We have a rental firm that wants a small walking humanoid robot. They'd hire it out to museums, trade fairs and university courses, so it guides visitors in the morning and runs students' control code in the afternoon. It should be child-sized, between 1.15 and 1.45 m tall, and weigh 28 kg. It turns and nods its head, twists at the waist, raises and turns its arms and forearms, and can swing, turn and tilt its legs and feet. It has to stand on one leg with its trunk upright and stroll at about 2 km/h on flat indoor floors. Either hand carries 5 kg, arm stretched out or raised and bent. It also needs to see people and how far away they are, talk, throw a picture on a wall and show by light that it's awake.

They have 72 V chargers and want three hours on a charge. Their software runs on a 4 x 4 inch x86 computer, which goes inside. Dry rooms only, IP20. Rental staff are rough: no loose cables outside, a stop that a handler can hit from behind, and something to grab and lift it by. A dead joint or a scuffed outside gets replaced in their workshop with ordinary hand tools.

Plan for 100 a year. It's a premium product, so spend where it buys uptime, but don't gold-plate it. We're a small machining and assembly shop: we don't cut gears or wind motors, there's money for one simple forming tool at most, and a couple of fitters build every robot by hand.

The designer's answer:

**What one leg and one hand have to hold**

The movements come to 25 driven axes: two in the neck, one at the waist, five in each arm and six in each leg. The parts add up to about 32 kg, so I size the legs for that and not for the 28 kg asked.

- Hip roll, on one leg with empty hands: the hips lie 115 mm from the middle, so 32 x 9.81 x 0.115 = 36 N m. With 5 kg in the far hand, 233 mm out on the other side, 5 x 9.81 x 0.348 = 17 N m come on top, 53 in all.
- Knee, in a one-legged crouch with 5 kg in hand: at most 37 x 9.81 x 0.237 = 86 N m, with the thigh level.
- Ankle pitch, with the weight at the front edge of the flat sole: 37 x 9.81 x 0.118 = 43 N m.
- Shoulder, arm straight out: the load sits 440 mm from the axis, so 5 x 9.81 x 0.44 = 21.6 N m before the arm's own weight.
- Elbow, forearm level: 5 x 9.81 x 0.23 = 11.3 N m.

**A drive on every axis, in four sizes**

I could put the ankle motors in the calf and work the foot by rods. At an ankle peak of 96 N m and a 35 mm crank, a rod that carries it alone would see 2.7 kN. Two 75 mm long drives would also have to lie across the shin, one below the other, where it narrows from 85 mm to 65. Each linkage would be one more thing to adjust after a knock. A self-contained module on each axis costs weight at the foot, but the workshop stocks only four sizes.

| Diameter x length, mm | Rated / peak, N m | Where |
|---|---|---|
| 47 x 68 | 3 / 12 | neck, shoulder yaw, forearm |
| 68 x 75 | 28 / 96 | shoulder pitch and roll, elbow (limited to 48 N m), ankle |
| 78 x 79 | 40 / 136 | waist, hip roll and yaw, knee |
| 102 x 54.8 | 60 / 244 | hip pitch |

The knee's 86 N m, the ankle's 43 and the loaded hip's 53 lie above the ratings but well within the peaks, so they may last only for moments.

Each has a bought frameless motor, a bought 25:1 cycloidal reducer with a crossed-roller output bearing, an encoder that reads rotor and output, and its own driver board. A 10:1 reducer would be easier to back-drive. In size 78, however, its motor would need 136 / (10 x 0.85) = 16 N m, or 125 kPa of shear on a gap 54 mm across and 28 mm long. At 25:1 it is 6.4 N m and 50 kPa. The flat size 102 is the hardest worked, at 57 kPa.

Housings, caps and carrier plates are turned from 6061. Rotors and centre tubes are 7075.

**Hips: flat drives set the stance**

Both hip pitch drives lie across the pelvis, back to back, with 2.4 mm between them. With drives 79 mm long the hip axes would move out to 139 mm, and standing on one leg would take 44 N m, over the roll drive's rated 40. So here the reducer nests inside the motor.

To stand on one leg with the trunk upright, the leg must also swing inward. With the hip 629 mm above the ankle roll axis, 10 degrees move the trunk 629 x sin 10° = 109 mm. The flat sole's inner edge is 115 - 43 = 72 mm from the middle, so 10 degrees suffice and 3 degrees (33 mm) would not. The hip bracket's horns therefore slope toward the body, clear of the fork.

The pelvis is a closed frame: a 10 mm deck, two 5 mm sides and a keel that ties the drives' caps together. Six M4 at about 4 kN hold 6 x 4,000 x 0.15 x 0.046 = 166 N m by friction, less than the 244 N m peak. A 4 mm dowel backs them up, in a slot that points at the axis because the collar already centres the drive.

**Forks at the joints that bend**

Shoulder roll, elbow, hip roll, knee and both ankle axes are held at both ends: one cheek on the output, the other on a 6804 bearing in the drive's cap. A single cheek would be lighter, but the output bearing would take every sideways landing alone.

The idler cheek is separate, or the drive could not go in. At the hip its two M4 lie 6 mm from their centre and resist only 2 x 4,000 x 0.15 x 6 = 7 N m of turning. The three forks of each leg therefore also get two 5 mm hardened dowels each.

Forks and limb frames are milled from 7075. At 100 to 200 of each a year, casting patterns would not pay, and the bearing seats would need machining anyway. The shin is a sawn 35 mm square tube of 6061, bonded and screwed onto spigots.

**A box for the chest**

Two 4 mm plates, a base, two side webs, two shoulder blocks and a neck plate form a closed box, which must carry the waist's 136 N m peak. That isn't shown: its six M4 hold 6 x 4,000 x 0.15 x 0.026 = 94 N m by friction, and the dowel and the windowed plates have yet to be worked out. The computer, power board and control board sit on the front plate, and the battery slides in from the back. A 72 V, 6 Ah pack holds 432 Wh, which allows 144 W on average over three hours.

The lifting handle stands on the back plate, not on the shell, and leaves 90 x 35 mm for fingers. The stop button stands proud beside it. When the legs feed energy back above 87 V, a chopper switches on a 10 ohm resistor.

**Cables through the middle**

Outside loops would snag, so power and CAN run from drive to drive through hollow shafts. The centre tubes are 12.4 mm inside in the three large sizes. At the waist that takes both legs' 4 mm leads and the inertial sensor's 2.5 mm lead side by side. Leads end in plugs at each joint. Leg leads go in with their plugs on: into open slots in the hip and ankle forks, and through a 12 mm hole in the thigh frame.

**Skin without moulds**

There are more than forty different cover pieces, most needed 100 or 200 times a year. Injection moulds are out, so they are sintered in PA12 with 2 mm walls and painted. That allows bosses, snap seats and deep screw wells without extra tooling. The one forming tool goes to the rubber sole, a simple two-part mould.

**Building and mending it**

Modules are built and run on the bench first. The pelvis comes next. Each leg is built as a unit and hung on its hip roll drive; then come the torso, the arms in the same way, and the head. The chest shell closes once the torso's leads are plugged in.

To change a drive in a fork, the fitter removes its covers, the idler cheek and two rings of screws; the knee has one more screw in its saddle. The lead to the next drive is soldered in, so a spare needs the lead for its place. A spare for the elbow also needs the 48 N m limit set in its driver before it goes in. The idler bearing slides into the cap without compound and comes out with its cheek; bonded in, it would have to be drawn with a puller.

**Check against the brief**

- Height: met, 1,280 mm within 1,150 to 1,450.
- Mass of 28 kg: missed, about 32 kg. The drives and milled frames are the price of 25 separate modules. The larger shoulder yaw drives below add about half a kilo each, going by their parts, which makes 33 kg. Will the rental firm accept that?
- 5 kg in either hand: partly missed. The fingers are fixed and can't grip; a strap for the load isn't in the model yet. Outstretched, the shoulder has 28 - 21.6 = 6.4 N m of its rating left for the arm itself, so long holds are to be tested. Raised and bent, the load alone takes 11.3 N m of the shoulder yaw's 12 N m peak, against 3 rated, and the forearm's own weight comes on top. That is a moment at best, so the load is carried with the upper arm hanging. The shoulder yaw needs a size 68 drive, which leaves 28 - 11.3 = 16.7 N m for the forearm; shoulder fork, upper arm frame and cover must be redrawn for its size and torque. The heavier arm eats into the shoulder's 6.4.
- All the movements: met. The controller shortens the nod when the head is turned, and the hip's inward swing when the thigh is raised. The thigh passes the chest only when spread, the leg rises far sideways only with the torso turned, and the arm swings inward only when raised.
- One-leg stand: the reach is there. Whether the hip stays within its rating with empty hands is open: 33 x 9.81 x 0.115 = 37 of 40 N m, on an estimated mass that must be summed from the final parts. Its heat and the balance are to be tested.
- 2 km/h and three hours: to be tested. The 12 V rail's 40 W leave 104 W for the drives, whose draw must be worked out.
- 72 V: met by the pack's nominal voltage, but it reaches 84 V when full. Do the firm's chargers go that high?
- IP20: to be tested.
- Computer: met, 102 mm square in the chest. Depth camera, speaker, projector and light: fitted; their reach in a bright, noisy hall is to be tested.
- Grab point: there, but a snatched lift is to be tested.
- No loose cables, and a stop at the back: met. There are no brakes, so a stopped robot folds and the handler must hold it; the rental firm must say whether one person can hold 33 kg. At the button's press the control board therefore switches arms and neck off at once and lowers it into a squat first, and a separate timer on it cuts the drives after 2 s whatever its processor does; bending the knees by 90 degrees at 10 rpm takes 1.5 s. If the processor fails, every joint can push on for those 2 s; arms and neck need a direct cut-off, which the design lacks. If power fails, the leg drivers short their motors' windings to slow its fall. Both are to be tested.
- Workshop repair: to be tested, and with it whether the idler bearing's seat wears without compound.
- One forming tool: met.
- 100 a year by a couple of fitters: not shown. That is 2,500 drives, and the hours for each must be worked out.
- Cost: not costed.

Other weak spots: waist, shoulder pitch and hip yaw, among others, have no hard stops, only controller limits; stops have to be added. At the elbow drive's full 96 N m I estimate about 430 MPa beside a driver hole in the upper arm frame, close to what 7075 bears. Its driver is therefore limited to 48 N m, which halves this to 215 MPa and covers the load's 11.3; that frame is still load-tested first. Motor heat under closed covers also needs a test. The model doesn't have the larger shoulder yaw drives, the load strap, the hard stops or the direct cut-off for arms and neck yet; they must be added before release.

design.py (build123d, millimetres) builds the pieces and their assembly, and ends with product, the parts list, where each made piece names the folder of its shop programs. Part 1 of 4:

FILE: design.py
"""Child-sized humanoid robot with 25 cycloidal joint modules. X to its left, Y to its back, Z up."""

import math
from bisect import bisect
from collections import defaultdict, namedtuple
from dataclasses import make_dataclass
from functools import cache
from itertools import accumulate

from build123d import *
from build123d.topology import SkipClean


# ---------------------------------------------------------------- axes
HEIGHT = 1280
NECK_Z = 1140  # neck pitch axis
SHOULDER_X, SHOULDER_Z = 164.5, 1027
ARM_SPREAD = 10  # degrees of shoulder roll as it stands
UPPER_ARM = 210
HIP_X, HIP_Z = 115, 676
KNEE_Y, KNEE_Z = 6, 439  # knee and ankle lie a little behind the hip
ANKLE_Z = 120
ANKLE_DROP = 73  # pitch axis to roll axis
RATIO, EFFICIENCY = 25, 0.85

# ---------------------------------------------------------------- fasteners and fits
Thread = namedtuple("Thread", "pitch clear head counterbore countersink")
METRIC = {2: Thread(0.4, 2.4, 3.8, 4.2, None), 2.5: Thread(0.45, 2.9, 4.5, 4.8, None), 3: Thread(0.5, 3.4, 5.5, 6, 6.72),
          4: Thread(0.7, 4.5, 7, 7.5, 8.96), 5: Thread(0.8, 5.5, 8.5, 9, 11.2)}  # ISO 273, ISO 4762, ISO 10642
# Socket screws are of class 12.9, the others of 10.9. Those that go into metal are set with medium threadlocker, which is not drawn
TAPPING_D, TAPPING_PILOT = 2.9, 2.3
DOWEL_D, DOWEL_LENGTH, DOWEL_PROUD = 3, 10, 4  # ISO 2338, in each output
DOWEL_PLAY = 0.03  # round a dowel in a reducer, and across a dowel's slot
CASE_DOWEL, CASE_DOWEL_ANGLE, CASE_DOWEL_DEPTH, REAR_DOWEL = 4, 135, 5, 26  # they take the torque from reducer to housing, and from housing to link
PILOT_PLAY, GLUE_GAP, PRESS, RACE_PLAY, LEAD_IN = 0.04, 0.06, 0.02, 0.05, 0.4  # bearings: m5 on their shafts, pressed on first
SEAT_PLAY = 0.02  # they then slide into their seats, and are bonded there with medium-strength retaining compound; only the idler bearings go in dry
KNURL = 0.08
Bearing = namedtuple("Bearing", "name bore outside width race")
B6801, B6804 = Bearing("6801", 12, 21, 5, 14.9), Bearing("6804", 20, 32, 7, 23.8)

# ---------------------------------------------------------------- joint modules: inside
# Depths run from the output face to the back. ring: fixed flange, housing: where the housing starts and ends.
# skirt: how far the housing runs on past that end, round the encoder. overhang: how far the magnet ring runs on past its drum, round the rotor's bearing.
# stator: outside of the motor's iron. encoder: outside of the encoder's stator.
Module = namedtuple("Module", "d length ring housing skirt bore screw circle count boss collar out_screw out_circle out_count pilot "
                              "tail tube shaft bearing stator stator_bore drum cup nest overhang encoder rated peak rpm grams")
M47 = Module(47, 68, 2, (22, 45), 0, 35, 2.5, 40.5, 4, 31, 33.5, 3, 23, 4, 13, 24, 8, 10, B6801, 35, 24, 19, None, None, 0, 24, 3, 12, 344, (48, 30, 6, 47, 14))
M68 = Module(68, 75, 2, (22, 52), 2.5, 54, 3, 60, 6, 48, 51, 4, 38, 6, 24, 40, 14, 17, B6804, 54, 44, 37, 34, None, 9.5, 36, 28, 96, 182, (140, 125, 20, 152, 63))
M78 = Module(78, 79, 2, (24, 56), 0, 64, 3, 70, 6, 60, 63, 4, 52, 6, 24, 40, 14, 17, B6804, 64, 54, 47, 44, None, 7, 36, 40, 136, 120, (195, 205, 22, 167, 79))
M102 = Module(102, 54.8, 8, (14, 37.8), 2.5, 83, 4, 92, 6, 66, 72, 5, 48, 8, 24, None, 14, 17, B6804, 86, 76, 69, 66, (56, 25.5), 9.5, 36, 60, 244, 124, (250, 235, 20, 236, 90))
MODULES = (M47, M68, M78, M102)
TAIL, TAIL_BORE = 6, 6  # height of the cap's pilot boss, and how much narrower than the bearing its cable hole is
PLATE_WEB, PLATE_FLANGE, BOARD_SEAT, BOARD, CAP_ROOM, CAP_END = 1, 2.5, 7, 1.6, 14.5, 17  # behind the housing, its skirt not counted
ROTOR_DISC, ENCODER_STATOR, OUTPUT_DISC = (0.9, 1.7), (2, 3.6), (3.9, 4.7)  # likewise
BOARD_LEDGE, INSULATOR = 4.5, 1.5  # the rim that carries the driver board, and the ring between them
THERMAL_PAD, PAD_ANGLES, PAD_ROOM = 2, (252, 332), 2  # size 68: it takes that ring's place beside the bridges; degrees between the two
AIR_GAP, MAGNET_THICK = 0.5, 2
WINDING_HEAD, WINDING_ROOM, LEAD_RING = 1.5, 0.5, 1  # potted tooth coils, the air round them, and the ring that joins them to the leads
END_PILOT, GROOVE_FLOOR = 1.5, 1.5  # reducer and carrier plate reach so far into the housing, and are grooved as deep for the heads; the plate's metal under its groove
THERMISTOR_ANGLE, ENCODER_ANGLE = 140, 100  # where their leads reach the driver board
TUBE_FLANGE, TUBE_WALL, TUBE_END = 2, 0.8, 5
POCKET_CUTTER, POCKET_DEPTH = 12, 2.5
RING_PLATE, UNDER_HEAD = 5, 1.8  # the plate that carries a module by its back
SADDLE_GAP = 0.1  # under load a module comes to rest in the saddle beside that plate
KEEL_SCREW_Y, KEEL_THREAD, KEEL_ANGLE = 8, 14, 120  # the hip pitch modules' caps are tied together at this angle from the window
SADDLE_SCREW_DEPTH, SADDLE_SCREW_ANGLE, SADDLE_THREAD = 17.5, 150, 7.5  # M5 in the rim of reducer 78
CABLE_SLOT, PLUG_WINDOW = 10, 20  # the window takes an XT30 plug, 10.2 x 5.2, and a JST GH plug beside it
ARM_CABLE, LEG_CABLE = 3, 4
Sleeve = namedtuple("Sleeve", "name bore outside length")  # slit, so that it goes round a laid lead; they line the cable holes of the forks
ARM_SLEEVING, LEG_SLEEVING, GROMMET = Sleeve("Cable sleeve 3", 3.5, 4.5, 19), Sleeve("Cable sleeve 4", 4.5, 5.5, 10), Sleeve("Cable grommet", 4.5, 12, 6)

# ---------------------------------------------------------------- covers
WALL, WEB, SEAM = 2, 2, 0.4
BOSS_D, BOSS_FLOOR = 8.4, 2.5
SMALL_CAP, LARGE_CAP = 64, 75
CAP_CROWNS = {SMALL_CAP: 2.5, LARGE_CAP: 4.5}
CAP_RIM, HOOK_LENGTH, HOOK_WIDTH, HOOK_THICK, HOOK_BARB = 1.2, 6, 5, 0.8, 0.6
PRY_ANGLE = 42  # two notches in the bezel of each small cap


# ================================================================ sketches and features
ADD, CUT, KEEP = Mode.ADD, Mode.SUBTRACT, Mode.INTERSECT
FAR = 1400


def polar(radius, angle, centre=(0, 0)):
    return centre[0] + radius * math.cos(math.radians(angle)), centre[1] + radius * math.sin(math.radians(angle))


def outline(*corners):
    """A polygon of (u, v) or (u, v, corner radius)."""
    face = Face(Wire.make_polygon([(c[0], c[1], 0) for c in corners]))
    for u, v, radius in (c for c in corners if len(c) == 3):
        face = face.fillet_2d(radius, [face.vertices().sort_by_distance((u, v, 0))[0]])
    return face if face.normal_at().Z > 0 else -face


def mirrored(*half):
    """The corners of an outline that is symmetric about u = 0, from those of its right half."""
    return [*half, *[(-c[0], *c[1:]) for c in reversed(half) if c[0]]]


def disc(d, u=0, v=0):
    return Face(Wire.make_circle(d / 2, Plane((u, v, 0))))


def panel(u0, u1, v0, v1, radius=0):
    return outline(*[(u, v, radius) if radius else (u, v) for u, v in ((u0, v0), (u1, v0), (u1, v1), (u0, v1))])


def oval(start, end, width):
    """A slot between two centres."""
    a, b = Vector(*start), Vector(*end)
    along = (b - a).normalized() * (width / 2)
    side = Vector(-along.Y, along.X)
    return Face(Wire([Edge.make_line(a - side, b - side), Edge.make_three_point_arc(b - side, b + along, b + side),
                      Edge.make_line(b + side, a + side), Edge.make_three_point_arc(a + side, a - along, a - side)]))


def eye(radius, *corners, centre=(0, 0)):
    """A round end that runs by its tangents to the first and the last of the corners, which go anticlockwise."""
    def tangent(corner, way):
        u, v = corner[0] - centre[0], corner[1] - centre[1]
        return math.degrees(math.atan2(v, u) + way * math.acos(radius / math.hypot(u, v)))
    start = tangent(corners[-1], 1)
    sweep = (tangent(corners[0], -1) - start) % 360
    arc = [polar(radius, start + sweep * k / 2, centre) for k in range(3)]
    chain = [arc[2], *[c[:2] for c in corners], arc[0]]
    face = Face(Wire([Edge.make_three_point_arc(*arc), *[Edge.make_line(a, b) for a, b in zip(chain, chain[1:])]]))
    for u, v, corner in (c for c in corners if len(c) == 3):
        face = face.fillet_2d(corner, [face.vertices().sort_by_distance((u, v, 0))[0]])
    return face


def keyhole(radius, fillet_radius, *corners):
    """A disc on a neck that is narrower than it; the first and last corner lie inside the disc."""
    face = (disc(2 * radius) + outline(*corners)).faces()[0]
    return face.fillet_2d(fillet_radius, [v for v in face.vertices() if abs(math.hypot(v.X, v.Y) - radius) < 1e-4 and abs(v.Y) > 1e-4])


def prism(axis, sketch, start=-FAR, end=FAR):
    """A sketch drawn out along an axis. Its (u, v) are (y, z) for "x", (x, z) for "y" and (x, y) for "z"."""
    plane, way = {"x": (Plane.YZ.offset(start), (1, 0, 0)), "y": (Plane.XZ.offset(-start), (0, 1, 0)), "z": (Plane.XY.offset(start), (0, 0, 1))}[axis]
    return Solid.extrude(plane * sketch, Vector(way) * (end - start))


def pad(axis, sketch, start=-FAR, end=FAR, mode=ADD):
    add(prism(axis, sketch, start, end), mode=mode)


def spun(*profile):
    """A profile of (radius, z) revolved about Z."""
    return Solid.revolve(Plane.XZ * outline(*profile), 360, Axis.Z)


def stepped(outside, inside, broken=LEAD_IN):
    """The half section of a turned piece from its lists of (diameter, from depth, to depth), with the sharp corners broken."""
    points = [(d / 2, -z) for d, *ends in outside for z in ends] + [(d / 2, -z) for d, *ends in reversed(inside) for z in reversed(ends)]
    section = []
    for a, b, c in zip(points[-1:] + points, points, points[1:] + points[:1]):
        before, after = Vector(*b) - Vector(*a), Vector(*c) - Vector(*b)
        if broken and b[0] and before.cross(after).Z < 0 and min(before.length, after.length) > 3.5 * broken:
            section += [tuple(Vector(*b) - before.normalized() * broken)[:2], tuple(Vector(*b) + after.normalized() * broken)[:2]]
        else:
            section.append(b)
    return section


def facing(origin, normal, x_dir=None):
    """A place whose Z is the normal: screws and holes go in against it."""
    return Plane(origin, x_dir=x_dir, z_dir=normal).location


def bolt_circle(d, count, z=0, offset=0.5):
    return [Rot(0, 0, 360 * (k + offset) / count) * Pos(d / 2, 0, z) for k in range(count)]


def holes(cutter, places):
    with SkipClean():
        add([place * cutter for place in places], clean=False, mode=CUT)


def plain_hole(d, depth, above=0):
    return spun((0, above), (d / 2, above), (d / 2, -depth), (0, -depth))


def seat_bore(d, height):
    """A locating bore that rises from the mating face, with its lead-in."""
    return spun((0, 0), (d / 2 + LEAD_IN, 0), (d / 2, LEAD_IN), (d / 2, height), (0, height))


def tapped_hole(d, depth):
    """Thread at its major diameter, the tap drill's run-out and its point."""
    core, floor = (d - METRIC[d].pitch) / 2, depth + 3 * METRIC[d].pitch
    return spun((0, 0), (d / 2, 0), (d / 2, -depth), (core, -depth), (core, -floor), (0, -floor - core * math.tan(math.radians(20))))


def counterbored_hole(d, depth, above):
    """From the face under the head: clearance below, the head's room above."""
    t = METRIC[d]
    return spun((0, above), (t.counterbore / 2, above), (t.counterbore / 2, 0), (t.clear / 2, 0), (t.clear / 2, -depth), (0, -depth))


def countersunk_hole(d, depth, above=0):
    """From the top of the head; where it lies deep, a drilled well leads to it."""
    t = METRIC[d]
    well = math.ceil(t.countersink * 10 - 1e-6) / 20 if above else t.countersink / 2
    rise = well - t.countersink / 2
    return spun((0, above + 0.5), (well, above + 0.5), (well, rise), (t.clear / 2, (t.clear - t.countersink) / 2), (t.clear / 2, -depth), (0, -depth))


def other_hand(part):
    with BuildPart() as twin:
        add(part.mirror(Plane.YZ), clean=False)
    return twin.part


# ================================================================ standard parts
@cache
def make_screw(standard, d, length):
    with BuildPart() as screw:
        tip = [(d / 2, 0.12 * d - length), (0.38 * d, -length), (0, -length)]
        if standard == "ISO4762":
            top = d
            add(spun((0, top), (METRIC[d].head / 2, top), (METRIC[d].head / 2, 0), (d / 2, 0), *tip))
        elif standard == "ISO10642":
            top = 0
            add(spun((0, 0), (METRIC[d].countersink / 2, 0), (d / 2, (d - METRIC[d].countersink) / 2), *tip))
        elif standard == "ISO7380":
            top = 0.55 * d
            add(spun((0, top), (0.45 * d, top), (0.95 * d, 0.1 * d), (0.95 * d, 0), (d / 2, 0), *tip))
        else:
            top = 0.83 * d
            add(spun((0, top), (0.62 * d, top), (0.95 * d, 0.45 * d), (0.95 * d, 0), (d / 2, 0), (d / 2, 0.8 * d - length), (0.1 * d, -length), (0, -length)))
        pad("z", outline(*[polar(0.38 * d, 60 * k) for k in range(6)]), top - 0.4 * d, top, CUT)
    return screw.part


@cache
def make_dowel(d=DOWEL_D, length=DOWEL_LENGTH):
    with BuildPart() as dowel:
        add(spun(*stepped([(d, -length, 0)], [(0, -length, 0)], d / 10)))
    return dowel.part


@cache
def make_bearing_inner(b):
    with BuildPart() as ring:
        add(spun(*stepped([(b.race, -b.width, 0)], [(b.bore, -b.width, 0)], 0)))
    return ring.part


@cache
def make_bearing_outer(b):
    with BuildPart() as ring:
        add(spun(*stepped([(b.outside, -b.width, 0)], [(b.race + 2 * RACE_PLAY, -b.width, 0)], 0.3)))
    return ring.part


# ================================================================ joint modules
# Each is drawn along Z, output face at 0, back toward -Z. Its sockets look along +X through a window, and a cable slot along -X.
def bearing_front(m):
    return m.housing[1] - 0.5 - m.bearing.width


def drum_end(m):
    return bearing_front(m) - 1.5


def lamination(m):
    """Depths between which stator iron and magnets lie."""
    return m.housing[0] + WINDING_ROOM + WINDING_HEAD, drum_end(m) + m.overhang


def winding(m):
    """Inside and outside of the winding's heads."""
    return m.stator_bore + 1, m.stator - 4


def lead_ring_bore(m):
    """The ring on the rear heads reaches in under the leads, so that they rise straight through their bushes."""
    return min(2 * motor_leads(m)[0].position.length - lead_bush(m).bore, winding(m)[0])


def winding_groove(m, rear=False):
    """Inside and outside of the groove in the reducer, or in the carrier plate."""
    inside, outside = winding(m)
    return (lead_ring_bore(m) if rear else inside) - 2 * WINDING_ROOM, outside + 2 * WINDING_ROOM


def housing_end(m):
    return m.housing[1] + m.skirt


def plate_seat(m):
    """The housing's bore behind the shoulder on which the stator stops."""
    return m.stator - (1 if m.overhang else 2)


def web_back(m):
    return housing_end(m) + (GROOVE_FLOOR if m.overhang else PLATE_WEB)


def cap_front(m):
    return max(m.housing[1] + PLATE_FLANGE, web_back(m))


def on_circle(d, angles, z=0):
    return [Rot(0, 0, angle) * Pos(d / 2, 0, z) for angle in angles]


def both_ways(*angles):
    return [*angles, *(-angle for angle in angles)]


def has_rear_dowel(m):
    return m in (M68, M78)


def link_screws(m, z=0):
    """They hold a module by its back. Sizes 68 and 78 have eight, closer on the window's side, where the brackets have their roots."""
    return on_circle(m.circle, both_ways(30, 60, 90, 150), z) if has_rear_dowel(m) else bolt_circle(m.circle, m.count, z)


def cap_screws(m, z=0):
    return on_circle(m.circle, both_ways(90) if m is M47 else both_ways(120) if m.tail else both_ways(60, 120), z)


def case_dowel(m, z=0):
    return on_circle(m.circle, [CASE_DOWEL_ANGLE], z)[0]


def link_dowels(m, z=0):
    """A link has the dowel's hole twice: the right limb is a mirror image, and its modules are not."""
    return on_circle(m.circle, both_ways(CASE_DOWEL_ANGLE), z)


def front_dowel(m):
    """Its length; in size 102 it goes on through the flange into the pelvis."""
    return 16 if m.nest else 2 * CASE_DOWEL_DEPTH


def on_board(places):
    """The driver board lies upside down: from its coordinates to the module's."""
    return [Rot(180, 0, 0) * place * Rot(180, 0, 0) for place in places]


def board_screws(m, z=0):
    """In the board's coordinates."""
    return on_circle(m.bore - 5.6, (60, 240), z)


def motor_leads(m):
    """Where the leads U, V, W and the thermistor's pair come up through the carrier plate, each under its own land of the board."""
    d, spread = (m.bore - 5.6, 57) if m is M47 else (m.bore - 12.6, 48)
    return on_circle(d, (270 - spread, 270, 270 + spread, THERMISTOR_ANGLE))


def phase_hole(m):
    return 0.9 if m is M47 else 1.7


def encoder_lead(m):
    return on_circle(m.encoder - 2.4, [ENCODER_ANGLE])[0]


def lead_radius(m):
    """Where the chain's leads are soldered into the board, on the side of the cable slot."""
    return m.bore / 2 - (6 if m is M47 else 9)


def window_width(m):
    return CABLE_SLOT if m is M47 else PLUG_WINDOW


def reducer_screw(m):
    """Length of the screws that hold the reducer to the housing, and the depth of their heads."""
    length = 8 if m.nest else 20
    return length, m.housing[0] + 6.2 - length


def dowel_place(m):
    return Pos(-min(m.out_circle / 2, 19), 0, 0)


def housing_section(m):
    front, seat, back = m.housing[0], lamination(m)[1], housing_end(m)
    return stepped([(m.d, front, back)], [(m.stator, front, seat), (plate_seat(m), seat, back)])


def housing_pockets(m):
    """Count, half travel of the cutter, height and middle of the pockets."""
    return 2 * m.count, round(m.d / 20 - 1.8, 1), 12, (m.housing[0] + housing_end(m)) / 2


def pocket_reach(m):
    """From the axis to the middle of the cutter."""
    return m.d / 2 - (POCKET_DEPTH if m.count > 4 else 2) + POCKET_CUTTER / 2


@cache
def make_housing(m):
    front, back = m.housing[0], housing_end(m)
    count, travel, height, middle = housing_pockets(m)
    reach, thread = pocket_reach(m), 7.2 + 1.5 * METRIC[m.screw].pitch
    with BuildPart() as housing:
        add(spun(*housing_section(m)))
        pocket = prism("z", oval((reach, -travel), (reach, travel), POCKET_CUTTER), -middle - height / 2, -middle + height / 2)  # side-milled
        holes(pocket, bolt_circle(0, count))
        holes(Rot(180, 0, 0) * tapped_hole(m.screw, thread + m.skirt), link_screws(m, -back) + cap_screws(m, -back))
        holes(tapped_hole(m.screw, thread - 1), bolt_circle(m.circle, m.count, -front, 0))
        if m is not M47:
            holes(plain_hole(CASE_DOWEL, CASE_DOWEL_DEPTH), [case_dowel(m, -front)])
        if has_rear_dowel(m):
            holes(plain_hole(CASE_DOWEL, 0, CASE_DOWEL_DEPTH + m.skirt), [case_dowel(m, -back)])
    return housing.part


def rotor_shaft_section(m):
    first, last = lamination(m)[0], drum_end(m)
    front, end = bearing_front(m), m.housing[1] + ROTOR_DISC[1]
    hub = [(m.cup, first, last - 2), (m.shaft, last - 2, m.housing[1] - 0.5)] if m.cup else [(m.shaft, first, m.housing[1] - 0.5)]
    return stepped([(m.drum - GLUE_GAP, first, last), (m.bearing.bore + 2.6, last, front), (m.bearing.bore + PRESS / 2, front, end)],
                   [*hub, (m.tube + 0.6, m.housing[1] - 0.5, end)], 0.3)


def rotor_windows(m):
    """Diameter and places of the holes that lighten the rotor's web."""
    room = (m.cup or 0) / 2 - m.bearing.bore / 2 - 1.3
    return (min(round(room - 2), 10), bolt_circle(m.cup - room, 8)) if room > 6 else (0, [])


@cache
def make_rotor_shaft(m):
    d, places = rotor_windows(m)
    with BuildPart() as shaft:
        add(spun(*rotor_shaft_section(m)))
        if places:
            holes(plain_hole(d, m.length), places)
    return shaft.part


def carrier_plate_section(m):
    back, front, b, ledge = m.housing[1], bearing_front(m), m.bearing, m.housing[1] + BOARD_SEAT - INSULATOR
    end, web, cap = housing_end(m), web_back(m), cap_front(m)
    cup = [(m.encoder + 2, back - END_PILOT, end - END_PILOT)] if m.skirt else []
    return stepped([(b.outside + 3, front, back - END_PILOT), *cup, (plate_seat(m) - PILOT_PLAY, end - END_PILOT, end), (m.d, end, cap), (m.bore - PILOT_PLAY, cap, ledge)],
                   [(b.outside + SEAT_PLAY, front, back - 0.5), (b.outside - 3, back - 0.5, back + 0.5), (m.encoder + GLUE_GAP, back + 0.5, web),
                    (m.bore - 2 * BOARD_LEDGE, web, ledge)])


def lead_bush(m):
    """It lines the hole of one motor lead: 0.25 mm2 in size 47, 1.5 mm2 in the others."""
    return Sleeve("Lead bush 2", 1.2, 2, 7) if m is M47 else Sleeve("Lead bush 3.2", 2.4, 3.2, 2.5)


@cache
def make_carrier_plate(m):
    with BuildPart() as plate:
        add(spun(*carrier_plate_section(m)))
        if m.overhang:
            inside, outside = winding_groove(m, rear=True)
            pad("z", disc(outside) - disc(inside), -housing_end(m), 0, CUT)
        holes(plain_hole(METRIC[m.screw].clear, m.length), link_screws(m) + cap_screws(m))
        holes(plain_hole(2, m.length), on_board(board_screws(m)))  # tapped M2
        holes(plain_hole(lead_bush(m).outside, m.length), on_board(motor_leads(m)))
        if has_rear_dowel(m):
            holes(plain_hole(CASE_DOWEL, m.length), [case_dowel(m)])
    return plate.part


def wedge(start, end, radius):
    return outline((0, 0), polar(radius, start), polar(radius, end))


def ledge_ring(m):
    return disc(m.bore - 1) - disc(m.bore - 2 * BOARD_LEDGE)


@cache
def make_board_insulator(m):
    """Keeps the 72 V copper off the carrier plate. It is open under the sockets' pins, and notched for screws and leads."""
    with BuildPart() as ring:
        pad("z", ledge_ring(m), 0, INSULATOR)
        pad("z", panel(0, m.d, -window_width(m) / 2 - 1, window_width(m) / 2 + 1), mode=CUT)
        if m is M68:
            pad("z", wedge(PAD_ANGLES[0] - PAD_ROOM, 360, m.d), mode=CUT)
        holes(prism("z", oval((0, 0), (-3, 0), 2.2)), board_screws(m) + (motor_leads(m) if m is M47 else []))
    return ring.part


@cache
def make_thermal_pad(m):
    """Very soft, insulating gap filler of 3 W/m K, adhesive on one face. The board squeezes it, and it takes the bridges' heat to the carrier plate."""
    with BuildPart() as strip:
        pad("z", ledge_ring(m), 0, THERMAL_PAD)
        pad("z", wedge(*PAD_ANGLES, m.d), mode=KEEP)
    return strip.part


def rear_cap_section(m):
    back, b = m.housing[1], m.bearing
    start, room, end = cap_front(m), back + CAP_ROOM, back + CAP_END
    inside = [(m.bore, start, room - 2), (m.bore - 3, room - 2, room)]
    if not m.tail:
        return stepped([(m.d, start, end)], inside + [(0, room, end)])
    if m.count == 4:
        inside += [(m.tail - 8, room, m.length)]
    else:
        inside += [(b.outside - TAIL_BORE, room, m.length - b.width), (b.outside + SEAT_PLAY, m.length - b.width, m.length)]  # seat of the idler bearing
    return stepped([(m.d, start, end), (m.tail - PILOT_PLAY, end, m.length)], inside)


def keel_threads(m):
    """Two pairs in the rim of a cap without a tail: one looks down on the left, the other on the right."""
    depth = m.housing[1] + (PLATE_FLANGE + CAP_END) / 2
    return [Rot(0, 0, angle) * facing((m.d / 2, y, -depth), (1, 0, 0)) for angle in (KEEL_ANGLE, -KEEL_ANGLE) for y in (-KEEL_SCREW_Y, KEEL_SCREW_Y)]


@cache
def make_rear_cap(m):
    back = m.housing[1]
    with BuildPart() as cap:
        add(spun(*rear_cap_section(m)))
        if m.tail:
            holes(plain_hole(METRIC[m.screw].clear, m.length), link_screws(m))
        else:
            holes(plain_hole(4, KEEL_THREAD), keel_threads(m))  # tapped M4
        if has_rear_dowel(m):
            holes(plain_hole(CASE_DOWEL, m.length), [case_dowel(m)])
        holes(Rot(180, 0, 0) * counterbored_hole(m.screw, CAP_END, CAP_END), cap_screws(m, -(back + CAP_END - m.screw - 0.2)))
        for end, width in ((-m.d, CABLE_SLOT), (m.d, window_width(m))):
            pad("z", panel(0, end, -width / 2, width / 2), -(back + CAP_ROOM), -back, CUT)
    return cap.part


def centre_tube_section(m):
    end = m.housing[1] + TUBE_END
    return stepped([(m.pilot - PILOT_PLAY, -TUBE_FLANGE, TUBE_FLANGE), (m.tube - GLUE_GAP, TUBE_FLANGE, end)], [(m.tube - 2 * TUBE_WALL, -TUBE_FLANGE, end)])


@cache
def make_centre_tube(m):
    """Turns with the output: centres the next link, brings the angle back to the encoder and shields the cable."""
    with BuildPart() as tube:
        add(spun(*centre_tube_section(m)))
    return tube.part


@cache
def make_driver_board(m):
    with BuildPart() as board:
        Cylinder(m.bore / 2 - 0.5, BOARD, align=(Align.CENTER, Align.CENTER, Align.MIN))
        holes(plain_hole(m.tube + 4, BOARD, BOARD), [Pos()])
        holes(plain_hole(2.2, BOARD, BOARD), board_screws(m))
        holes(plain_hole(phase_hole(m), BOARD, BOARD), motor_leads(m)[:3])
    return board.part


@cache
def make_stator(m):
    # The iron is drawn without its slots, and the coils in groups
    first, last = lamination(m)
    ends, (inside, outside) = (first - WINDING_HEAD, last + WINDING_HEAD), winding(m)
    with BuildPart() as stator:
        add(spun(*stepped([(outside, *ends)], [(inside, *ends)], 0)))
        holes(prism("z", panel(0, m.d, -0.6, 0.6)), bolt_circle(0, 2 * m.count, offset=1.5 if m.count > 4 else 0.5))
        add(spun(*stepped([(m.stator - GLUE_GAP, first, last)], [(m.stator_bore, first, last)], 0)))
        pad("z", disc(outside) - disc(lead_ring_bore(m)), -ends[1], LEAD_RING - ends[1])
    return stator.part


@cache
def make_magnet_ring(m):
    """Where they overhang the drum, the magnets come bonded on an aluminium sleeve. In size 68 that stops short of the encoder's cup."""
    (first, last), outside = lamination(m), m.stator_bore - 2 * AIR_GAP
    with BuildPart() as ring:
        add(spun(*stepped([(outside, first, last)], [(m.drum, first, last)], 0)))
        if m is M68:
            pad("z", disc(outside - 2 * MAGNET_THICK), -last, END_PILOT + AIR_GAP - m.housing[1], CUT)
    return ring.part


# The encoder is inductive, so no field of the motor or of the other disc disturbs it: a stator with a set of coils on each face,
# and on each side of it a disc with a copper pattern. Each is drawn about the back of the housing.
@cache
def make_rotor_encoder(m):
    front, back = ROTOR_DISC
    with BuildPart() as target:
        add(spun(*stepped([(m.bearing.bore + 3, -0.5, front), (m.encoder - 5, front, back)], [(m.bearing.bore + GLUE_GAP, -0.5, back)], 0)))
    return target.part


@cache
def make_encoder_stator(m):
    front, back = ENCODER_STATOR
    with BuildPart() as stator:
        add(spun(*stepped([(m.encoder, 0.5, back)], [(m.encoder - 3.5, 0.5, front), (m.tube + 4, front, back)], 0)))
    return stator.part


@cache
def make_output_encoder(m):
    """Its plastic hub has a round lip over the tube's end, on which the cable turns."""
    (front, back), hub, bore = OUTPUT_DISC, m.tube / 2 + 1.3, m.tube / 2 - TUBE_WALL
    start, rim, end = ENCODER_STATOR[0], m.encoder / 2 - 2.5, TUBE_END + 1
    with BuildPart() as target:
        add(spun((m.tube / 2, -start), (hub, -start), (hub, -front), (rim, -front), (rim, -back), (hub, -back), (hub, -end), (bore, -end, 0.9), (bore, -TUBE_END), (m.tube / 2, -TUBE_END)))
    return target.part


@cache
def make_ring(bore, outside, length):
    """Bushes and magnets."""
    with BuildPart() as ring:
        add(spun(*stepped([(outside, 0, length)], [(bore, 0, length)], 0)))
    return ring.part


def make_sleeve(sleeve):
    return make_ring(sleeve.bore, sleeve.outside + 2 * PRESS, sleeve.length)


def reducer_depths(m):
    """The crossed-roller race, the back of the output carrier and the back of the cartridge."""
    back = m.nest[1] if m.nest else m.housing[0] + END_PILOT
    return (m.ring - 3, m.ring + 2, back - 3, back) if m.nest else (m.ring + 3, m.ring + 9, back - 3.5, back)


def saddle_threads(m):
    return [Rot(0, 0, angle) * facing((m.d / 2, 0, -SADDLE_SCREW_DEPTH), (1, 0, 0)) for angle in both_ways(SADDLE_SCREW_ANGLE) if m is M78]


# A reducer is drawn as the solid envelopes of its three parts, without discs, pins, rollers and light-alloy case
@cache
def make_reducer_ring(m):
    race, race_end, carrier, back = reducer_depths(m)
    front, play = m.housing[0], 2 * RACE_PLAY
    length, head = reducer_screw(m)
    lip = m.ring - (5 if m.nest else 1.5)
    outside = [(m.collar - PILOT_PLAY, lip, m.ring), (m.d, m.ring, front), (m.stator - PILOT_PLAY, front, front + END_PILOT)]
    cavity = [(m.boss + play, race_end + RACE_PLAY, carrier + 0.5)]
    if m.nest:
        outside += [(m.nest[0], front + END_PILOT, back)]
        cavity = [(m.nest[0] - 6 + play, race_end + 3.5, carrier + 0.5)]
        cavity.insert(0, (m.boss + play, race_end + RACE_PLAY, race_end + 3.5))
    with BuildPart() as ring:
        add(spun(*stepped(outside, [(m.boss + play, lip, race - RACE_PLAY), (m.boss + 2 + play, race - RACE_PLAY, race_end + RACE_PLAY),
                                    *cavity, (m.shaft + play, carrier + 0.5, back)], 0)))
        pad("z", disc(winding_groove(m)[1]) - disc(winding_groove(m)[0]), -back, -front, CUT)
        holes(counterbored_hole(m.screw, length, head), bolt_circle(m.circle, m.count, -head, 0))
        holes(plain_hole(m.screw, 6 if m.nest else 8), bolt_circle(m.circle, m.count, -m.ring))
        if m is not M47:
            holes(plain_hole(CASE_DOWEL + DOWEL_PLAY, 0, front_dowel(m) - CASE_DOWEL_DEPTH + 0.5), [case_dowel(m, -front)])
        if m is M78:
            holes(plain_hole(5, SADDLE_THREAD), saddle_threads(m))
    return ring.part


@cache
def make_reducer_output(m):
    race, race_end, carrier, back = reducer_depths(m)
    body = [(m.boss, race_end, race_end + 3), (m.nest[0] - 6, race_end + 3, carrier)] if m.nest else [(m.boss, race_end, carrier)]
    play = 2 * RACE_PLAY
    with BuildPart() as output:
        add(spun(*stepped([(m.boss, 0, race), (m.boss + 2, race, race_end), *body],
                          [(m.pilot, 0, TUBE_FLANGE), (m.tube, TUBE_FLANGE, 10), (m.shaft + play, 10, 13 - RACE_PLAY),
                           (m.shaft + 5 + play, 13 - RACE_PLAY, carrier - 2 + RACE_PLAY), (m.shaft + play, carrier - 2 + RACE_PLAY, carrier)], 0)))
        holes(plain_hole(m.out_screw, 9), bolt_circle(m.out_circle, m.out_count))
        holes(plain_hole(DOWEL_D + DOWEL_PLAY, DOWEL_LENGTH - DOWEL_PROUD), [dowel_place(m)])
    return output.part


@cache
def make_reducer_input(m):
    """The hollow eccentric shaft. Its tail centres the rotor, and a straight knurl in front of the bearing drives it."""
    carrier, hub, front, end = reducer_depths(m)[2], drum_end(m) - 2, bearing_front(m), m.housing[1] - 0.5
    with BuildPart() as shaft:
        add(spun(*stepped([(m.shaft, 10.5, 13), (m.shaft + 5, 13, carrier - 2), (m.shaft, carrier - 2, hub), (m.shaft + KNURL, hub, front), (m.shaft, front, end)],
                          [(m.tube + 0.6, 10.5, end)], 0)))
    return shaft.part


# ---------------------------------------------------------------- the three faces by which links hold a module
def output_seat(m, place, under, depth, head=countersunk_hole):
    """Pilot bore, dowel hole and sunk screws whose heads lie `under` above the output."""
    holes(seat_bore(m.pilot, depth), [place * Rot(0, 0, 180)])
    holes(plain_hole(DOWEL_D, 0, depth if depth <= 12 else DOWEL_PROUD + 1), [place * dowel_place(m)])
    holes(head(m.out_screw, under, depth - under), [place * p for p in bolt_circle(m.out_circle, m.out_count, under)])


def rear_seat(m, place, depth=RING_PLATE, under=UNDER_HEAD, bore=None):
    """Bore for the cap's boss, and screws and dowel that pass through the cap into the housing."""
    face = place * Pos(0, 0, TAIL - m.length) * Rot(180, 0, 0)
    holes(seat_bore(m.tail, bore or depth), [face])
    screw = counterbored_hole(m.screw, under, depth - under) if depth > under else plain_hole(METRIC[m.screw].clear, under)
    holes(screw, [face * p for p in link_screws(m, under)])
    if has_rear_dowel(m):
        holes(plain_hole(CASE_DOWEL, 0, depth), [face * p for p in link_dowels(m)])


def flange_seat(m, place, thickness):
    """Bore for the collar, and screws into the fixed flange."""
    face = place * Pos(0, 0, -m.ring)
    holes(seat_bore(m.collar, thickness), [face])
    screw = countersunk_hole(m.screw, thickness) if METRIC[m.screw].countersink else plain_hole(METRIC[m.screw].clear, thickness)
    holes(screw, [face * p for p in bolt_circle(m.circle, m.count, thickness)])


# ================================================================ frames
# ---------------------------------------------------------------- forks
# A fork is drawn with its joint along X, the driven cheek at +X and its base below. section: its right half seen along Y,
# from the inside of the cheek round to the outside; side: its corners seen along X; split: where the idler cheek is bolted on.
# lugs, dowels: where the screws and, in the legs, two hardened dowels lie in that joint.
# The cable runs down the driven cheek and into a hole in the base: way is (width, depth) of its slot, and the sleeve starts at sleeve_x.
Fork = make_dataclass("Fork", "module cheek radius section side split lug_screw lugs dowels cable cable_z way sleeve sleeve_x cover_angles".split(), frozen=True, eq=False)
SHOULDER_FORK = Fork(M68, 5, 27.5, [(37.5, -35.5), (0, -35.5), (0, -46), (31, -46), (42.5, -36)],
                     [(-16.5, -36), (-16.5, -46), (16.5, -46), (16.5, -36)], 26, 3, [(-10, -40.5), (0, -40.5), (10, -40.5)], [], ARM_CABLE, -40.5, (4, 13.5), ARM_SLEEVING, 28.5, (60, -60))

ELBOW_FORK = Fork(M68, 5, 27.5, [(37.5, -37.2), (23.5, -37.2), (23.5, -40.5), (0, -40.5), (0, -70), (15.5, -70), (15.5, -58, 10), (41, -39), (42.5, -35)],
                  [(-12, -42, 10), (-12.5, -54, 20), (-15.5, -70), (15.5, -70), (21, -40)], 23.5, 3, [(-4, -45), (5, -45), (14, -45)], [], ARM_CABLE, -46, (4, 13.5), ARM_SLEEVING, 28.5, (60, -60))
HIP_FORK = Fork(M78, 6, 31.5, [(39.5, -41), (0, -41), (0, -51), (41, -51), (45.5, -44)],
                [(-20, -41), (-20, -51), (20, -51), (20, -41)], 35, 4, [(-6, -46), (6, -46)], [(-14.5, -46), (14.5, -46)],
                LEG_CABLE, -46, (5.2, 22), LEG_SLEEVING, 23, (60, -60, 180))
KNEE_FORK = Fork(M78, 6, 31.5, [(39.5, -40), (0, -40), (0, -106), (24, -106), (24, -68, 10), (44, -42), (45.5, -33)],
                 [(-8, -40, 10), (-8, -106), (20, -106), (20, -40, 10)], 29, 4, [(KNEE_Y, -45), (KNEE_Y, -53.5)], [(-3, -45.5), (15, -45.5)],
                 LEG_CABLE, -53, (5, 4.5), GROMMET, 25, (60, -60))
ANKLE_FORK = Fork(M68, 5, 27.5, [(37.5, -35), (0, -35), (0, -54), (19, -54), (38.5, -41), (42.5, -33)],
                  [(-17.5, -36), (-17.5, -54), (17.5, -54), (17.5, -36)], 24, 4, [(-4.5, -41), (4.5, -41)], [(-12.5, -41), (12.5, -41)],
                  LEG_CABLE, -42, (5.2, 21), LEG_SLEEVING, 21, (60, -60))
LUG_SEAT = 4  # metal under the heads of the idler cheek's screws
LUG_DOWEL, LUG_DOWEL_PROUD = (5, 12), 5  # ISO 8734, pressed into the fork; the pair keeps the idler cheek from turning under its screws
LUG_HOLE, LUG_HOLE_DEPTH, LUG_SLOT_TRAVEL = LUG_DOWEL[0] + DOWEL_PLAY, LUG_DOWEL_PROUD + 0.5, 0.25  # in the cheek; the second is a slot that points at the first
HIP_MODULE_Y = 4
SHIN_TUBE, SHIN_WALL, SPIGOT, SPIGOT_BORE, SPIGOT_SCREWS = 35, 2, 28, 18, (8, 20)
SPIGOT_GAP = 0.2  # a side, for the raw bore of the tube; epoxy fills it, and the screws are tightened when it has set
SHIN_TOP = 80  # knee axis to the tube


def base_depth(fork):
    return -min(corner[1] for corner in fork.section)


def cheek_face(fork):
    return fork.module.length / 2 + fork.cheek


def driven_place(m):
    """A module that lies along X about the origin, its output at +X and its window looking down."""
    return facing((m.length / 2, 0, 0), (1, 0, 0), (0, 0, -1))


def base_place(fork, y=0):
    """The next module, hanging by its output from a fork's base."""
    return facing((0, y, -base_depth(fork)), (0, 0, 1), (1, 0, 0))


def cover_screws(fork, side, lift=0):
    m = fork.module
    spots = [polar(27 if m.d > 70 else 23, angle - 90) for angle in fork.cover_angles]
    return [facing((side * (cheek_face(fork) + lift), y, z), (side, 0, 0)) for y, z in spots]


def lug_screws(fork, lift=0):
    return [facing((-fork.split - lift, y, z), (-1, 0, 0)) for y, z in fork.lugs]


def lug_dowels(fork, lift=0):
    return [facing((-fork.split - lift, y, z), (-1, 0, 0)) for y, z in fork.dowels]


def fork_blank(fork):
    """Both cheeks and the base as one, before the idler cheek is parted off."""
    top, inner, outer = fork.radius + 1, fork.module.length / 2, cheek_face(fork)
    gap = next(k for k, corner in enumerate(fork.section) if corner[0] == 0)
    inside, outside = [*fork.section[gap - 1::-1], (inner, top)], [(outer, top), *fork.section[:gap + 1:-1]]
    with BuildPart() as blank:
        pad("y", outline(*mirrored(*inside, *outside)))
        pad("x", eye(fork.radius, *fork.side), mode=KEEP)
    return blank.part


def idler_part(fork):
    return prism("x", panel(-FAR, FAR, -FAR, FAR), -FAR, -fork.split)


def cable_y(fork):
    """The hole lies in the middle of the thigh frame's post."""
    return KNEE_Y if fork is KNEE_FORK else 0


def driven_cheek(fork):
    """Output seat, cable way, the threads for the cover, and threads and dowel holes for the idler cheek."""
    m, face, (width, depth), hole = fork.module, cheek_face(fork), fork.way, (cable_y(fork), fork.cable_z)
    output_seat(m, driven_place(m), fork.cheek, fork.cheek)
    pad("x", oval((0, 0), hole, width), face - depth, face, CUT)
    pad("x", disc(fork.sleeve.outside, *hole), 0, face, CUT)
    holes(plain_hole(3, fork.cheek), cover_screws(fork, 1))  # tapped M3
    holes(tapped_hole(fork.lug_screw, 7.2), lug_screws(fork))
    if fork.dowels:
        holes(plain_hole(LUG_DOWEL[0], LUG_DOWEL[1] - LUG_DOWEL_PROUD), lug_dowels(fork))


def open_cable_hole(fork):
    """A lead with its plugs on is laid in from above."""
    pad("z", oval((5, 0), (fork.sleeve_x + 1, 0), fork.cable + 0.2), fork.cable_z, 0, CUT)


def idler_hub(place, b=B6804):
    """The stub that runs in the bearing in a module's cap. place: on the cheek's face, looking at the module."""
    add(place * spun((b.race / 2 - 0.4, 0), (M68.tail / 2 + 1, 0), (M68.tail / 2 + 1, -0.5), (b.race / 2 - 0.4, -0.5)), mode=CUT)
    radius = (b.bore + PRESS / 2) / 2
    add(place * spun((0, 0), (radius, 0), (radius, b.width - LEAD_IN), (radius - LEAD_IN, b.width), (0, b.width)))
    holes(plain_hole(b.bore - 6, 10, b.width), [place])


@cache
def make_idler_cheek(fork):
    with BuildPart() as cheek:
        add(fork_blank(fork))
        add(idler_part(fork), mode=KEEP)
        idler_hub(facing((-fork.module.length / 2, 0, 0), (1, 0, 0)))
        holes(plain_hole(3, fork.cheek), cover_screws(fork, -1))  # tapped M3
        holes(counterbored_hole(fork.lug_screw, LUG_SEAT, 20), lug_screws(fork, LUG_SEAT))
        if fork.dowels:
            y, z = fork.dowels[1]
            holes(plain_hole(LUG_HOLE, 0, LUG_HOLE_DEPTH), lug_dowels(fork)[:1])
            pad("x", oval((y - LUG_SLOT_TRAVEL, z), (y + LUG_SLOT_TRAVEL, z), LUG_HOLE), -fork.split - LUG_HOLE_DEPTH, -fork.split, CUT)
    return cheek.part


@cache
def make_arm_fork(fork):
    """Shoulder and elbow: the next module's output is screwed under the base."""
    top = -next(corner[1] for corner in fork.section if corner[0] == 0)
    with BuildPart() as part:
        add(fork_blank(fork))
        add(idler_part(fork), mode=CUT)
        driven_cheek(fork)
        output_seat(M47, base_place(fork), 5, base_depth(fork) - top)
    return part.part


@cache
def make_hip_fork():
    """Its X points to the robot's front, so the yaw axis lies HIP_MODULE_Y from its middle."""
    fork, depth = HIP_FORK, base_depth(HIP_FORK)
    yaw = Pos(HIP_MODULE_Y, 0, 0) * base_place(fork)
    with BuildPart() as part:
        add(fork_blank(fork))
        pad("z", outline(*[(x + HIP_MODULE_Y, y) for x, y in mirrored((18, 32), (30, 20), (30, -20), (18, -32))]), -depth, 10 - depth)
        add(idler_part(fork), mode=CUT)
        driven_cheek(fork)
        open_cable_hole(fork)
        output_seat(M78, yaw, 10, 10)
    return part.part


THIGH_PLATE, THIGH_WINDOW = 7, 17
KNEE_ROOT, KNEE_ROOT_RADIUS, KNEE_RIB_X = ((28, -56), (20, -62)), 4, 34  # the driven cheek runs down into a rib in front of the base


def thigh_seat():
    """The hip yaw module, in the thigh frame's own upside-down place."""
    return facing((0, KNEE_Y, -base_depth(KNEE_FORK) - THIGH_PLATE + TAIL - M78.length), (0, 0, -1), (1, 0, 0))


@cache
def make_thigh_frame():
    fork, depth, r = KNEE_FORK, base_depth(KNEE_FORK), KNEE_ROOT_RADIUS
    (inner, top), side = fork.section[0], eye(fork.radius, *fork.side[:2], *KNEE_ROOT[::-1])
    with BuildPart() as part:
        add(fork_blank(fork))
        flank = outline((0, top), (inner, top, r), (inner, 0), (cheek_face(fork), 0), *fork.section[:1:-1])
        add(prism("y", flank) & prism("x", side, KNEE_RIB_X))
        pad("y", panel(-THIGH_WINDOW, THIGH_WINDOW, -depth, -46, 6), mode=CUT)
        pad("z", disc(M78.d, 0, KNEE_Y), -depth - THIGH_PLATE, -depth)
        add(idler_part(fork) & prism("z", panel(-FAR, FAR, -FAR, FAR), 10 - depth, FAR), mode=CUT)
        driven_cheek(fork)
        pad("x", oval((KNEE_Y, fork.cable_z + 7), (KNEE_Y, fork.cable_z), fork.way[0]), cheek_face(fork) - 8, FAR, CUT)  # room for the cable's bend
        rear_seat(M78, thigh_seat(), THIGH_PLATE, THIGH_PLATE, THIGH_PLATE + 6)
    return part.part


def spigot_screws(z, lift=0):
    """Four screws through the shin tube into a spigot that starts at z and points down."""
    return [facing((side * (SHIN_TUBE / 2 - SHIN_WALL + lift), 0, z - step), (side, 0, 0)) for side in (1, -1) for step in SPIGOT_SCREWS]


def spigot(z, bore_from):
    half = SHIN_TUBE / 2 - SHIN_WALL - SPIGOT_GAP
    pad("z", outline(*mirrored((half - 2, half), (half, half - 2), (half, 2 - half), (half - 2, -half))), z - SPIGOT, z)
    pad("z", disc(SPIGOT_BORE), z - SPIGOT, bore_from, CUT)
    holes(plain_hole(4, half), spigot_screws(z))  # tapped M4


ANKLE_COVER_SCREW, KNEE_COVER_SCREW = -49, -75
GUARD_SCREW_X, GUARD_SCREW_Z = 23, -52


@cache
def make_ankle_fork():
    fork = ANKLE_FORK
    with BuildPart() as part:
        add(fork_blank(fork))
        add(idler_part(fork), mode=CUT)
        driven_cheek(fork)
        open_cable_hole(fork)
        spigot(-base_depth(fork), 0)
        pad("y", disc(3, 0, ANKLE_COVER_SCREW), mode=CUT)  # tapped M3
    return part.part


def ring_faces(m):
    """Between which X the ring lies that holds a module placed by driven_place."""
    return TAIL - m.length / 2 - RING_PLATE, TAIL - m.length / 2


ANKLE_CLOCK = 30  # how far the ankle modules' cable slots are turned from the vertical
SADDLE_SEAT = 6  # metal under the head of the saddle's screw


def knee_place():
    """Its cable slot looks down and forward, and one of the threads in its rim straight down."""
    return Rot(SADDLE_SCREW_ANGLE, 0, 0) * driven_place(M78)


def saddle_screw():
    return facing((M78.length / 2 - SADDLE_SCREW_DEPTH, 0, -M78.d / 2 - SADDLE_SEAT), (0, 0, -1))


@cache
def make_knee_mount():
    """Holds the module at both ends: by its back on the ring, and by a screw that draws its reducer into the saddle."""
    outer, inner = ring_faces(M78)
    half = SHIN_TUBE / 2
    with BuildPart() as mount:
        pad("x", keyhole(M78.d / 2, 4, (-half, 0), (-half, -SHIN_TOP), (half - 2.5, -SHIN_TOP), (half - 2.5, 0)), outer, inner)
        pad("x", panel(-half, half - 2.5, -SHIN_TOP, -36.5) - disc(M78.d + PILOT_PLAY), inner, 29)
        pad("x", panel(-half, half, -SHIN_TOP, 10 - SHIN_TOP), inner, 29)
        pad("y", outline((outer, FAR), (outer, -45), (-29, -56), (-half, -SHIN_TOP), (half, -SHIN_TOP), (29, -58), (29, FAR)), mode=KEEP)
        pad("y", panel(-15, 15, 10 - SHIN_TOP, -46, 6), mode=CUT)
        rear_seat(M78, knee_place())
        holes(counterbored_hole(5, SADDLE_SEAT + 1, 40), [saddle_screw()])
        spigot(-SHIN_TOP, -50)
        holes(tapped_hole(3, 8), [facing((x, -half, GUARD_SCREW_Z), (0, -1, 0)) for x in (-GUARD_SCREW_X, GUARD_SCREW_X)])
        holes(plain_hole(3, half), [facing((0, half, KNEE_COVER_SCREW), (0, 1, 0))])  # tapped M3
    return mount.part


SHIN_TUBE_LENGTH = KNEE_Z - SHIN_TOP - ANKLE_Z - base_depth(ANKLE_FORK)


def shin_tube_holes():
    return [*SPIGOT_SCREWS, *[SHIN_TUBE_LENGTH - step for step in SPIGOT_SCREWS]]


@cache
def make_shin_tube():
    half = SHIN_TUBE / 2
    with BuildPart() as tube:
        pad("z", panel(-half, half, -half, half), 0, SHIN_TUBE_LENGTH)
        pad("z", panel(SHIN_WALL - half, half - SHIN_WALL, SHIN_WALL - half, half - SHIN_WALL), mode=CUT)
        for z in shin_tube_holes():
            pad("x", disc(METRIC[4].clear, 0, z), mode=CUT)
    return tube.part


CROSS_CABLE, CROSS_WAY = (-19.5, 22.5), 14


def ankle_pitch_place():
    """Its cable slot looks down and back."""
    return Rot(180 + ANKLE_CLOCK, 0, 0) * driven_place(M68)


def ankle_roll_place():
    """About the ankle pitch axis: the roll module looks forward, and its window at the pitch module's cap."""
    return Pos(0, 0, -ANKLE_DROP) * Rot(0, -ANKLE_CLOCK, 0) * facing((0, -M68.length / 2, 0), (0, -1, 0), (0, 0, 1))


@cache
def make_ankle_cross():
    outer, inner = ring_faces(M68)
    radius = M68.d / 2
    top, bottom, post = -radius - SADDLE_GAP, radius + SADDLE_GAP - ANKLE_DROP, -25
    saddle = M68.d + 2 * SADDLE_GAP
    with BuildPart() as cross:
        pad("y", outline((outer, -20), (post, -20), (post, top), (22, top), (22, -53), (outer, -53)), 0, -outer)
        pad("x", disc(saddle), mode=CUT)
        pad("y", disc(saddle, 0, -ANKLE_DROP), mode=CUT)
        pad("x", keyhole(radius, 4, (0, -10), (0, -53), (-outer, -53), (-outer, -20), (12, -5)), outer, inner)
        pad("y", eye(radius, (22, bottom), (22, top), (outer, top), (outer, -53), centre=(0, -ANKLE_DROP)), -inner, -outer)
        pad("x", outline((29.5, -10), (29.5, top, 3.5), (40, top), (40, -10)) - disc(M68.d), mode=CUT)  # room for the calf
        rear_seat(M68, ankle_pitch_place())
        rear_seat(M68, ankle_roll_place())
        pad("z", disc(CROSS_WAY, *CROSS_CABLE), -60, -10, CUT)  # way for the lead and its plugs
    return cross.part


# ---------------------------------------------------------------- foot, about the floor under the ankle
SOLE, FOOT_PLATE, FOOT_CHEEK = 6, 6, 8
ROLL_Z = ANKLE_Z - ANKLE_DROP
FOOT_SCREWS = (-15, 0, 15)
SHOE_POSTS = {"toe": [(-22, -108), (22, -108)], "instep": [(-27, -56), (27, -56)], "heel": [(-12, 54), (12, 54)]}


def foot_screws(z):
    return [facing((x, side * (M68.length + FOOT_CHEEK) / 2, z), (0, 0, -1)) for side in (-1, 1) for x in FOOT_SCREWS]


def foot_plan(grow=0):
    return outline(*mirrored((20 + grow, 60 + grow, 8), (33 + grow, 30, 20), (36 + grow, -85, 40), (27 + grow, -128 - grow, 12)))


@cache
def make_foot_plate():
    with BuildPart() as plate:
        pad("z", foot_plan(), SOLE, SOLE + FOOT_PLATE)
        pad("z", panel(-22, 22, -28, 28, 8), mode=CUT)
        pad("z", panel(-16, 16, -116, -62, 8), mode=CUT)
        holes(countersunk_hole(4, FOOT_PLATE), foot_screws(SOLE))
        holes(counterbored_hole(3, FOOT_PLATE, 3), [facing((x, y, SOLE + 3), (0, 0, -1)) for posts in SHOE_POSTS.values() for x, y in posts])
    return plate.part


def foot_cheek(radius):
    """An upright on the foot plate, about the roll axis, its inner face at x = 0."""
    sole = SOLE + FOOT_PLATE - ROLL_Z
    pad("x", eye(radius, (-22, sole), (22, sole)), 0, FOOT_CHEEK)
    holes(tapped_hole(4, 7.2), [facing((FOOT_CHEEK / 2, y, sole), (0, 0, -1)) for y in FOOT_SCREWS])


@cache
def make_toe_cheek():
    with BuildPart() as cheek:
        foot_cheek(25.5)
        output_seat(M68, facing((0, 0, 0), (1, 0, 0), (0, 0, -1)), 5, FOOT_CHEEK)
    return cheek.part


@cache
def make_heel_cheek():
    with BuildPart() as cheek:
        foot_cheek(23)
        idler_hub(facing((0, 0, 0), (-1, 0, 0)))
    return cheek.part


# ---------------------------------------------------------------- hip and shoulder brackets, about the roll axis, the body at -X
HIP_OUTPUT_X, SHOULDER_OUTPUT_X, HIP_BRACKET_D = 56, 106, 64
HORN = ((-37, 34.5, 4), (-15, 38))  # the hip bracket's horns stiffen its ring as far as the screws that take the hip's pitch torque


def roll_place(m, y=0):
    """A roll module: its output looks forward, and its window at the body."""
    return facing((0, y - m.length / 2, 0), (0, -1, 0), (-1, 0, 0))


def plug_way(start, end):
    return panel(start, end, -PLUG_WINDOW / 2, PLUG_WINDOW / 2, 5)


def bracket_seat(x):
    return facing((x, 0, 0), (1, 0, 0), (0, 1, 0))


@cache
def make_hip_bracket():
    """The horns slope toward the body, clear of the fork's base as the leg swings inward."""
    start, end, radius = HIP_OUTPUT_X - HIP_X, -M78.d / 2 - 0.5, HIP_BRACKET_D / 2
    back, front = (HIP_MODULE_Y - x for x in ring_faces(M78))
    with BuildPart() as bracket:
        pad("x", disc(2 * radius), start, end)
        pad("x", panel(0, back, -radius, radius), start + 7, end)
        half = (end - 4, radius), (end, radius, 5), *HORN
        horns = outline(*half, *[(x, -z, *r) for x, z, *r in half[::-1]])
        pad("y", horns - disc(M78.d + 2 * SADDLE_GAP), 12, front)
        pad("y", horns + eye(M78.d / 2, HORN[1], (end, 0), (HORN[1][0], -HORN[1][1])), front, back)
        output_seat(M102, bracket_seat(start), 8, end - start + 14)
        rear_seat(M78, roll_place(M78, HIP_MODULE_Y))
        pad("y", plug_way(start + 9, end + 4), 0, back, CUT)
    return bracket.part


@cache
def make_shoulder_bracket():
    start, radius, flat = SHOULDER_OUTPUT_X - SHOULDER_X, M68.d / 2, 24
    back, front = (-x for x in ring_faces(M68))
    with BuildPart() as bracket:
        pad("x", disc(M68.boss), start, start + 5)
        pad("x", disc(64), start + 5, -42)
        pad("z", panel(-48, -42, flat, FAR), mode=CUT)
        pad("y", panel(-42, -19, -29, 29), -flat, flat)
        pad("y", oval((-6, 0), (0, 0), M68.d) & panel(-FAR, -19, -FAR, FAR), flat, front)
        pad("y", disc(M68.d + 0.4), -front, front, CUT)
        pad("y", oval((-6, 0), (0, 0), M68.d), front, back)
        output_seat(M68, bracket_seat(start), 6, -start - 19)
        rear_seat(M68, roll_place(M68))
        pad("y", plug_way(-44, -31), 0, back, CUT)
    return bracket.part


# ---------------------------------------------------------------- upper arm, about the elbow, and wrist
ARM_PLATE, ARM_WINDOW = 7, 13
ARM_TOP = UPPER_ARM - base_depth(SHOULDER_FORK)  # the yaw module's output
ARM_POST_X, ARM_POST_Y, ARM_COVER_SCREW = 16, 10, 75
ARM_SLEEVE, ARM_SLEEVE_END = 73, 10  # a cup round the back of the elbow module takes its torque; it runs on under the post's whole width
ARM_POST_HEEL, ARM_POST_FILLET = 28, 4
ARM_ROOT_X, ARM_ROOT_RADIUS = -19, 6  # the post's flank is rounded into the cup beside the driver holes
DRIVER_HOLE, DRIVER_HOLE_DEPTH = 6.5, 86


def driver_holes():
    """Through the cup, in line with two screws of the yaw module."""
    return [facing((*polar(M47.circle / 2, angle), -ARM_SLEEVE / 2), (0, 0, -1)) for angle in (135, 225)]


@cache
def make_upper_arm_frame():
    outer, inner = ring_faces(M68)
    top = ARM_TOP - M47.length + TAIL
    post_side = (-ARM_POST_Y, 20), (ARM_POST_HEEL, 20), (ARM_POST_HEEL, 26), (ARM_POST_Y, 46, 10), (ARM_POST_Y, top), (-ARM_POST_Y, top)
    with BuildPart() as frame:
        pad("x", disc(ARM_SLEEVE), outer, ARM_SLEEVE_END)
        flank = spun((0, outer), (ARM_SLEEVE / 2, outer), (ARM_SLEEVE / 2, ARM_ROOT_X, ARM_ROOT_RADIUS), (FAR, ARM_ROOT_X), (FAR, ARM_SLEEVE_END), (0, ARM_SLEEVE_END))
        add(Rot(0, 90, 0) * flank & prism("x", keyhole(ARM_SLEEVE / 2, ARM_POST_FILLET, *post_side)))
        pad("x", outline(*post_side), ARM_SLEEVE_END, 19)
        pad("y", outline((ARM_SLEEVE_END, 0), (ARM_SLEEVE_END, 38, 6), (19, 52), (FAR, 52), (FAR, 0)), mode=CUT)
        pad("x", disc(M68.d + 2 * SADDLE_GAP), inner, FAR, CUT)
        pad("y", panel(-ARM_WINDOW, ARM_WINDOW, 52, top - ARM_PLATE, 6), mode=CUT)
        pad("z", disc(M47.d), top - ARM_PLATE, top)
        rear_seat(M47, Pos(0, 0, ARM_TOP), ARM_PLATE, ARM_PLATE, ARM_PLATE + 6)
        rear_seat(M68, driven_place(M68))
        pad("x", oval((0, 36), (0, 60), 6), -FAR, -11, CUT)  # cable way
        holes(plain_hole(DRIVER_HOLE, DRIVER_HOLE_DEPTH), driver_holes())
        for x in (-ARM_POST_X, ARM_POST_X):
            pad("y", disc(3, x, ARM_COVER_SCREW), mode=CUT)  # tapped M3
    return frame.part


WRIST_Z = TAIL - M47.length - base_depth(ELBOW_FORK)  # from the elbow
WRIST_PLATE, TONGUE, TONGUE_END = 8, 6, -166
WRIST_SCREW_X, WRIST_SCREW_Z = 13.5, -158
BLADE_X, BLADE = 2, ((10, -182), (6, -198))  # it carries the hand in its palm: thickness and end of each step


def blade(play=0):
    return [block(BLADE_X - play, BLADE_X + thick + play, -TONGUE - play, TONGUE + play, end - 3 * play, TONGUE_END) for thick, end in BLADE]


@cache
def make_wrist_plate():
    with BuildPart() as plate:
        pad("z", disc(M47.d), WRIST_Z - WRIST_PLATE, WRIST_Z)
        pad("z", panel(-19, 19, -TONGUE, TONGUE), TONGUE_END, WRIST_Z)
        add(blade())
        rear_seat(M47, base_place(ELBOW_FORK), WRIST_PLATE, bore=TAIL + 0.4)
        holes(tapped_hole(3, 7), [facing((side * M47.d / 2, 0, WRIST_Z - WRIST_PLATE / 2), (side, 0, 0)) for side in (1, -1)])
        for x in (-WRIST_SCREW_X, WRIST_SCREW_X):
            pad("y", disc(3, x, WRIST_SCREW_Z), mode=CUT)  # tapped M3
    return plate.part


# ---------------------------------------------------------------- pelvis
DECK_Z, DECK = HIP_Z + M102.d / 2 + 0.5, 10
DECK_X = HIP_OUTPUT_X - M102.ring
SIDE_PLATE = 5
DECK_SCREWS, DECK_DOWELS, DECK_DOWEL = (-17.5, -8, 8, 17.5), (-27, 27), (5, 14)  # the dowels take the hip's pitch torque
WAIST_Z = DECK_Z + DECK - TAIL + M78.length  # the waist module's output
WAIST_POSTS = [(x, y) for x in (-32, 32) for y in (-34, 34)]
HIP_CLOCK = 30
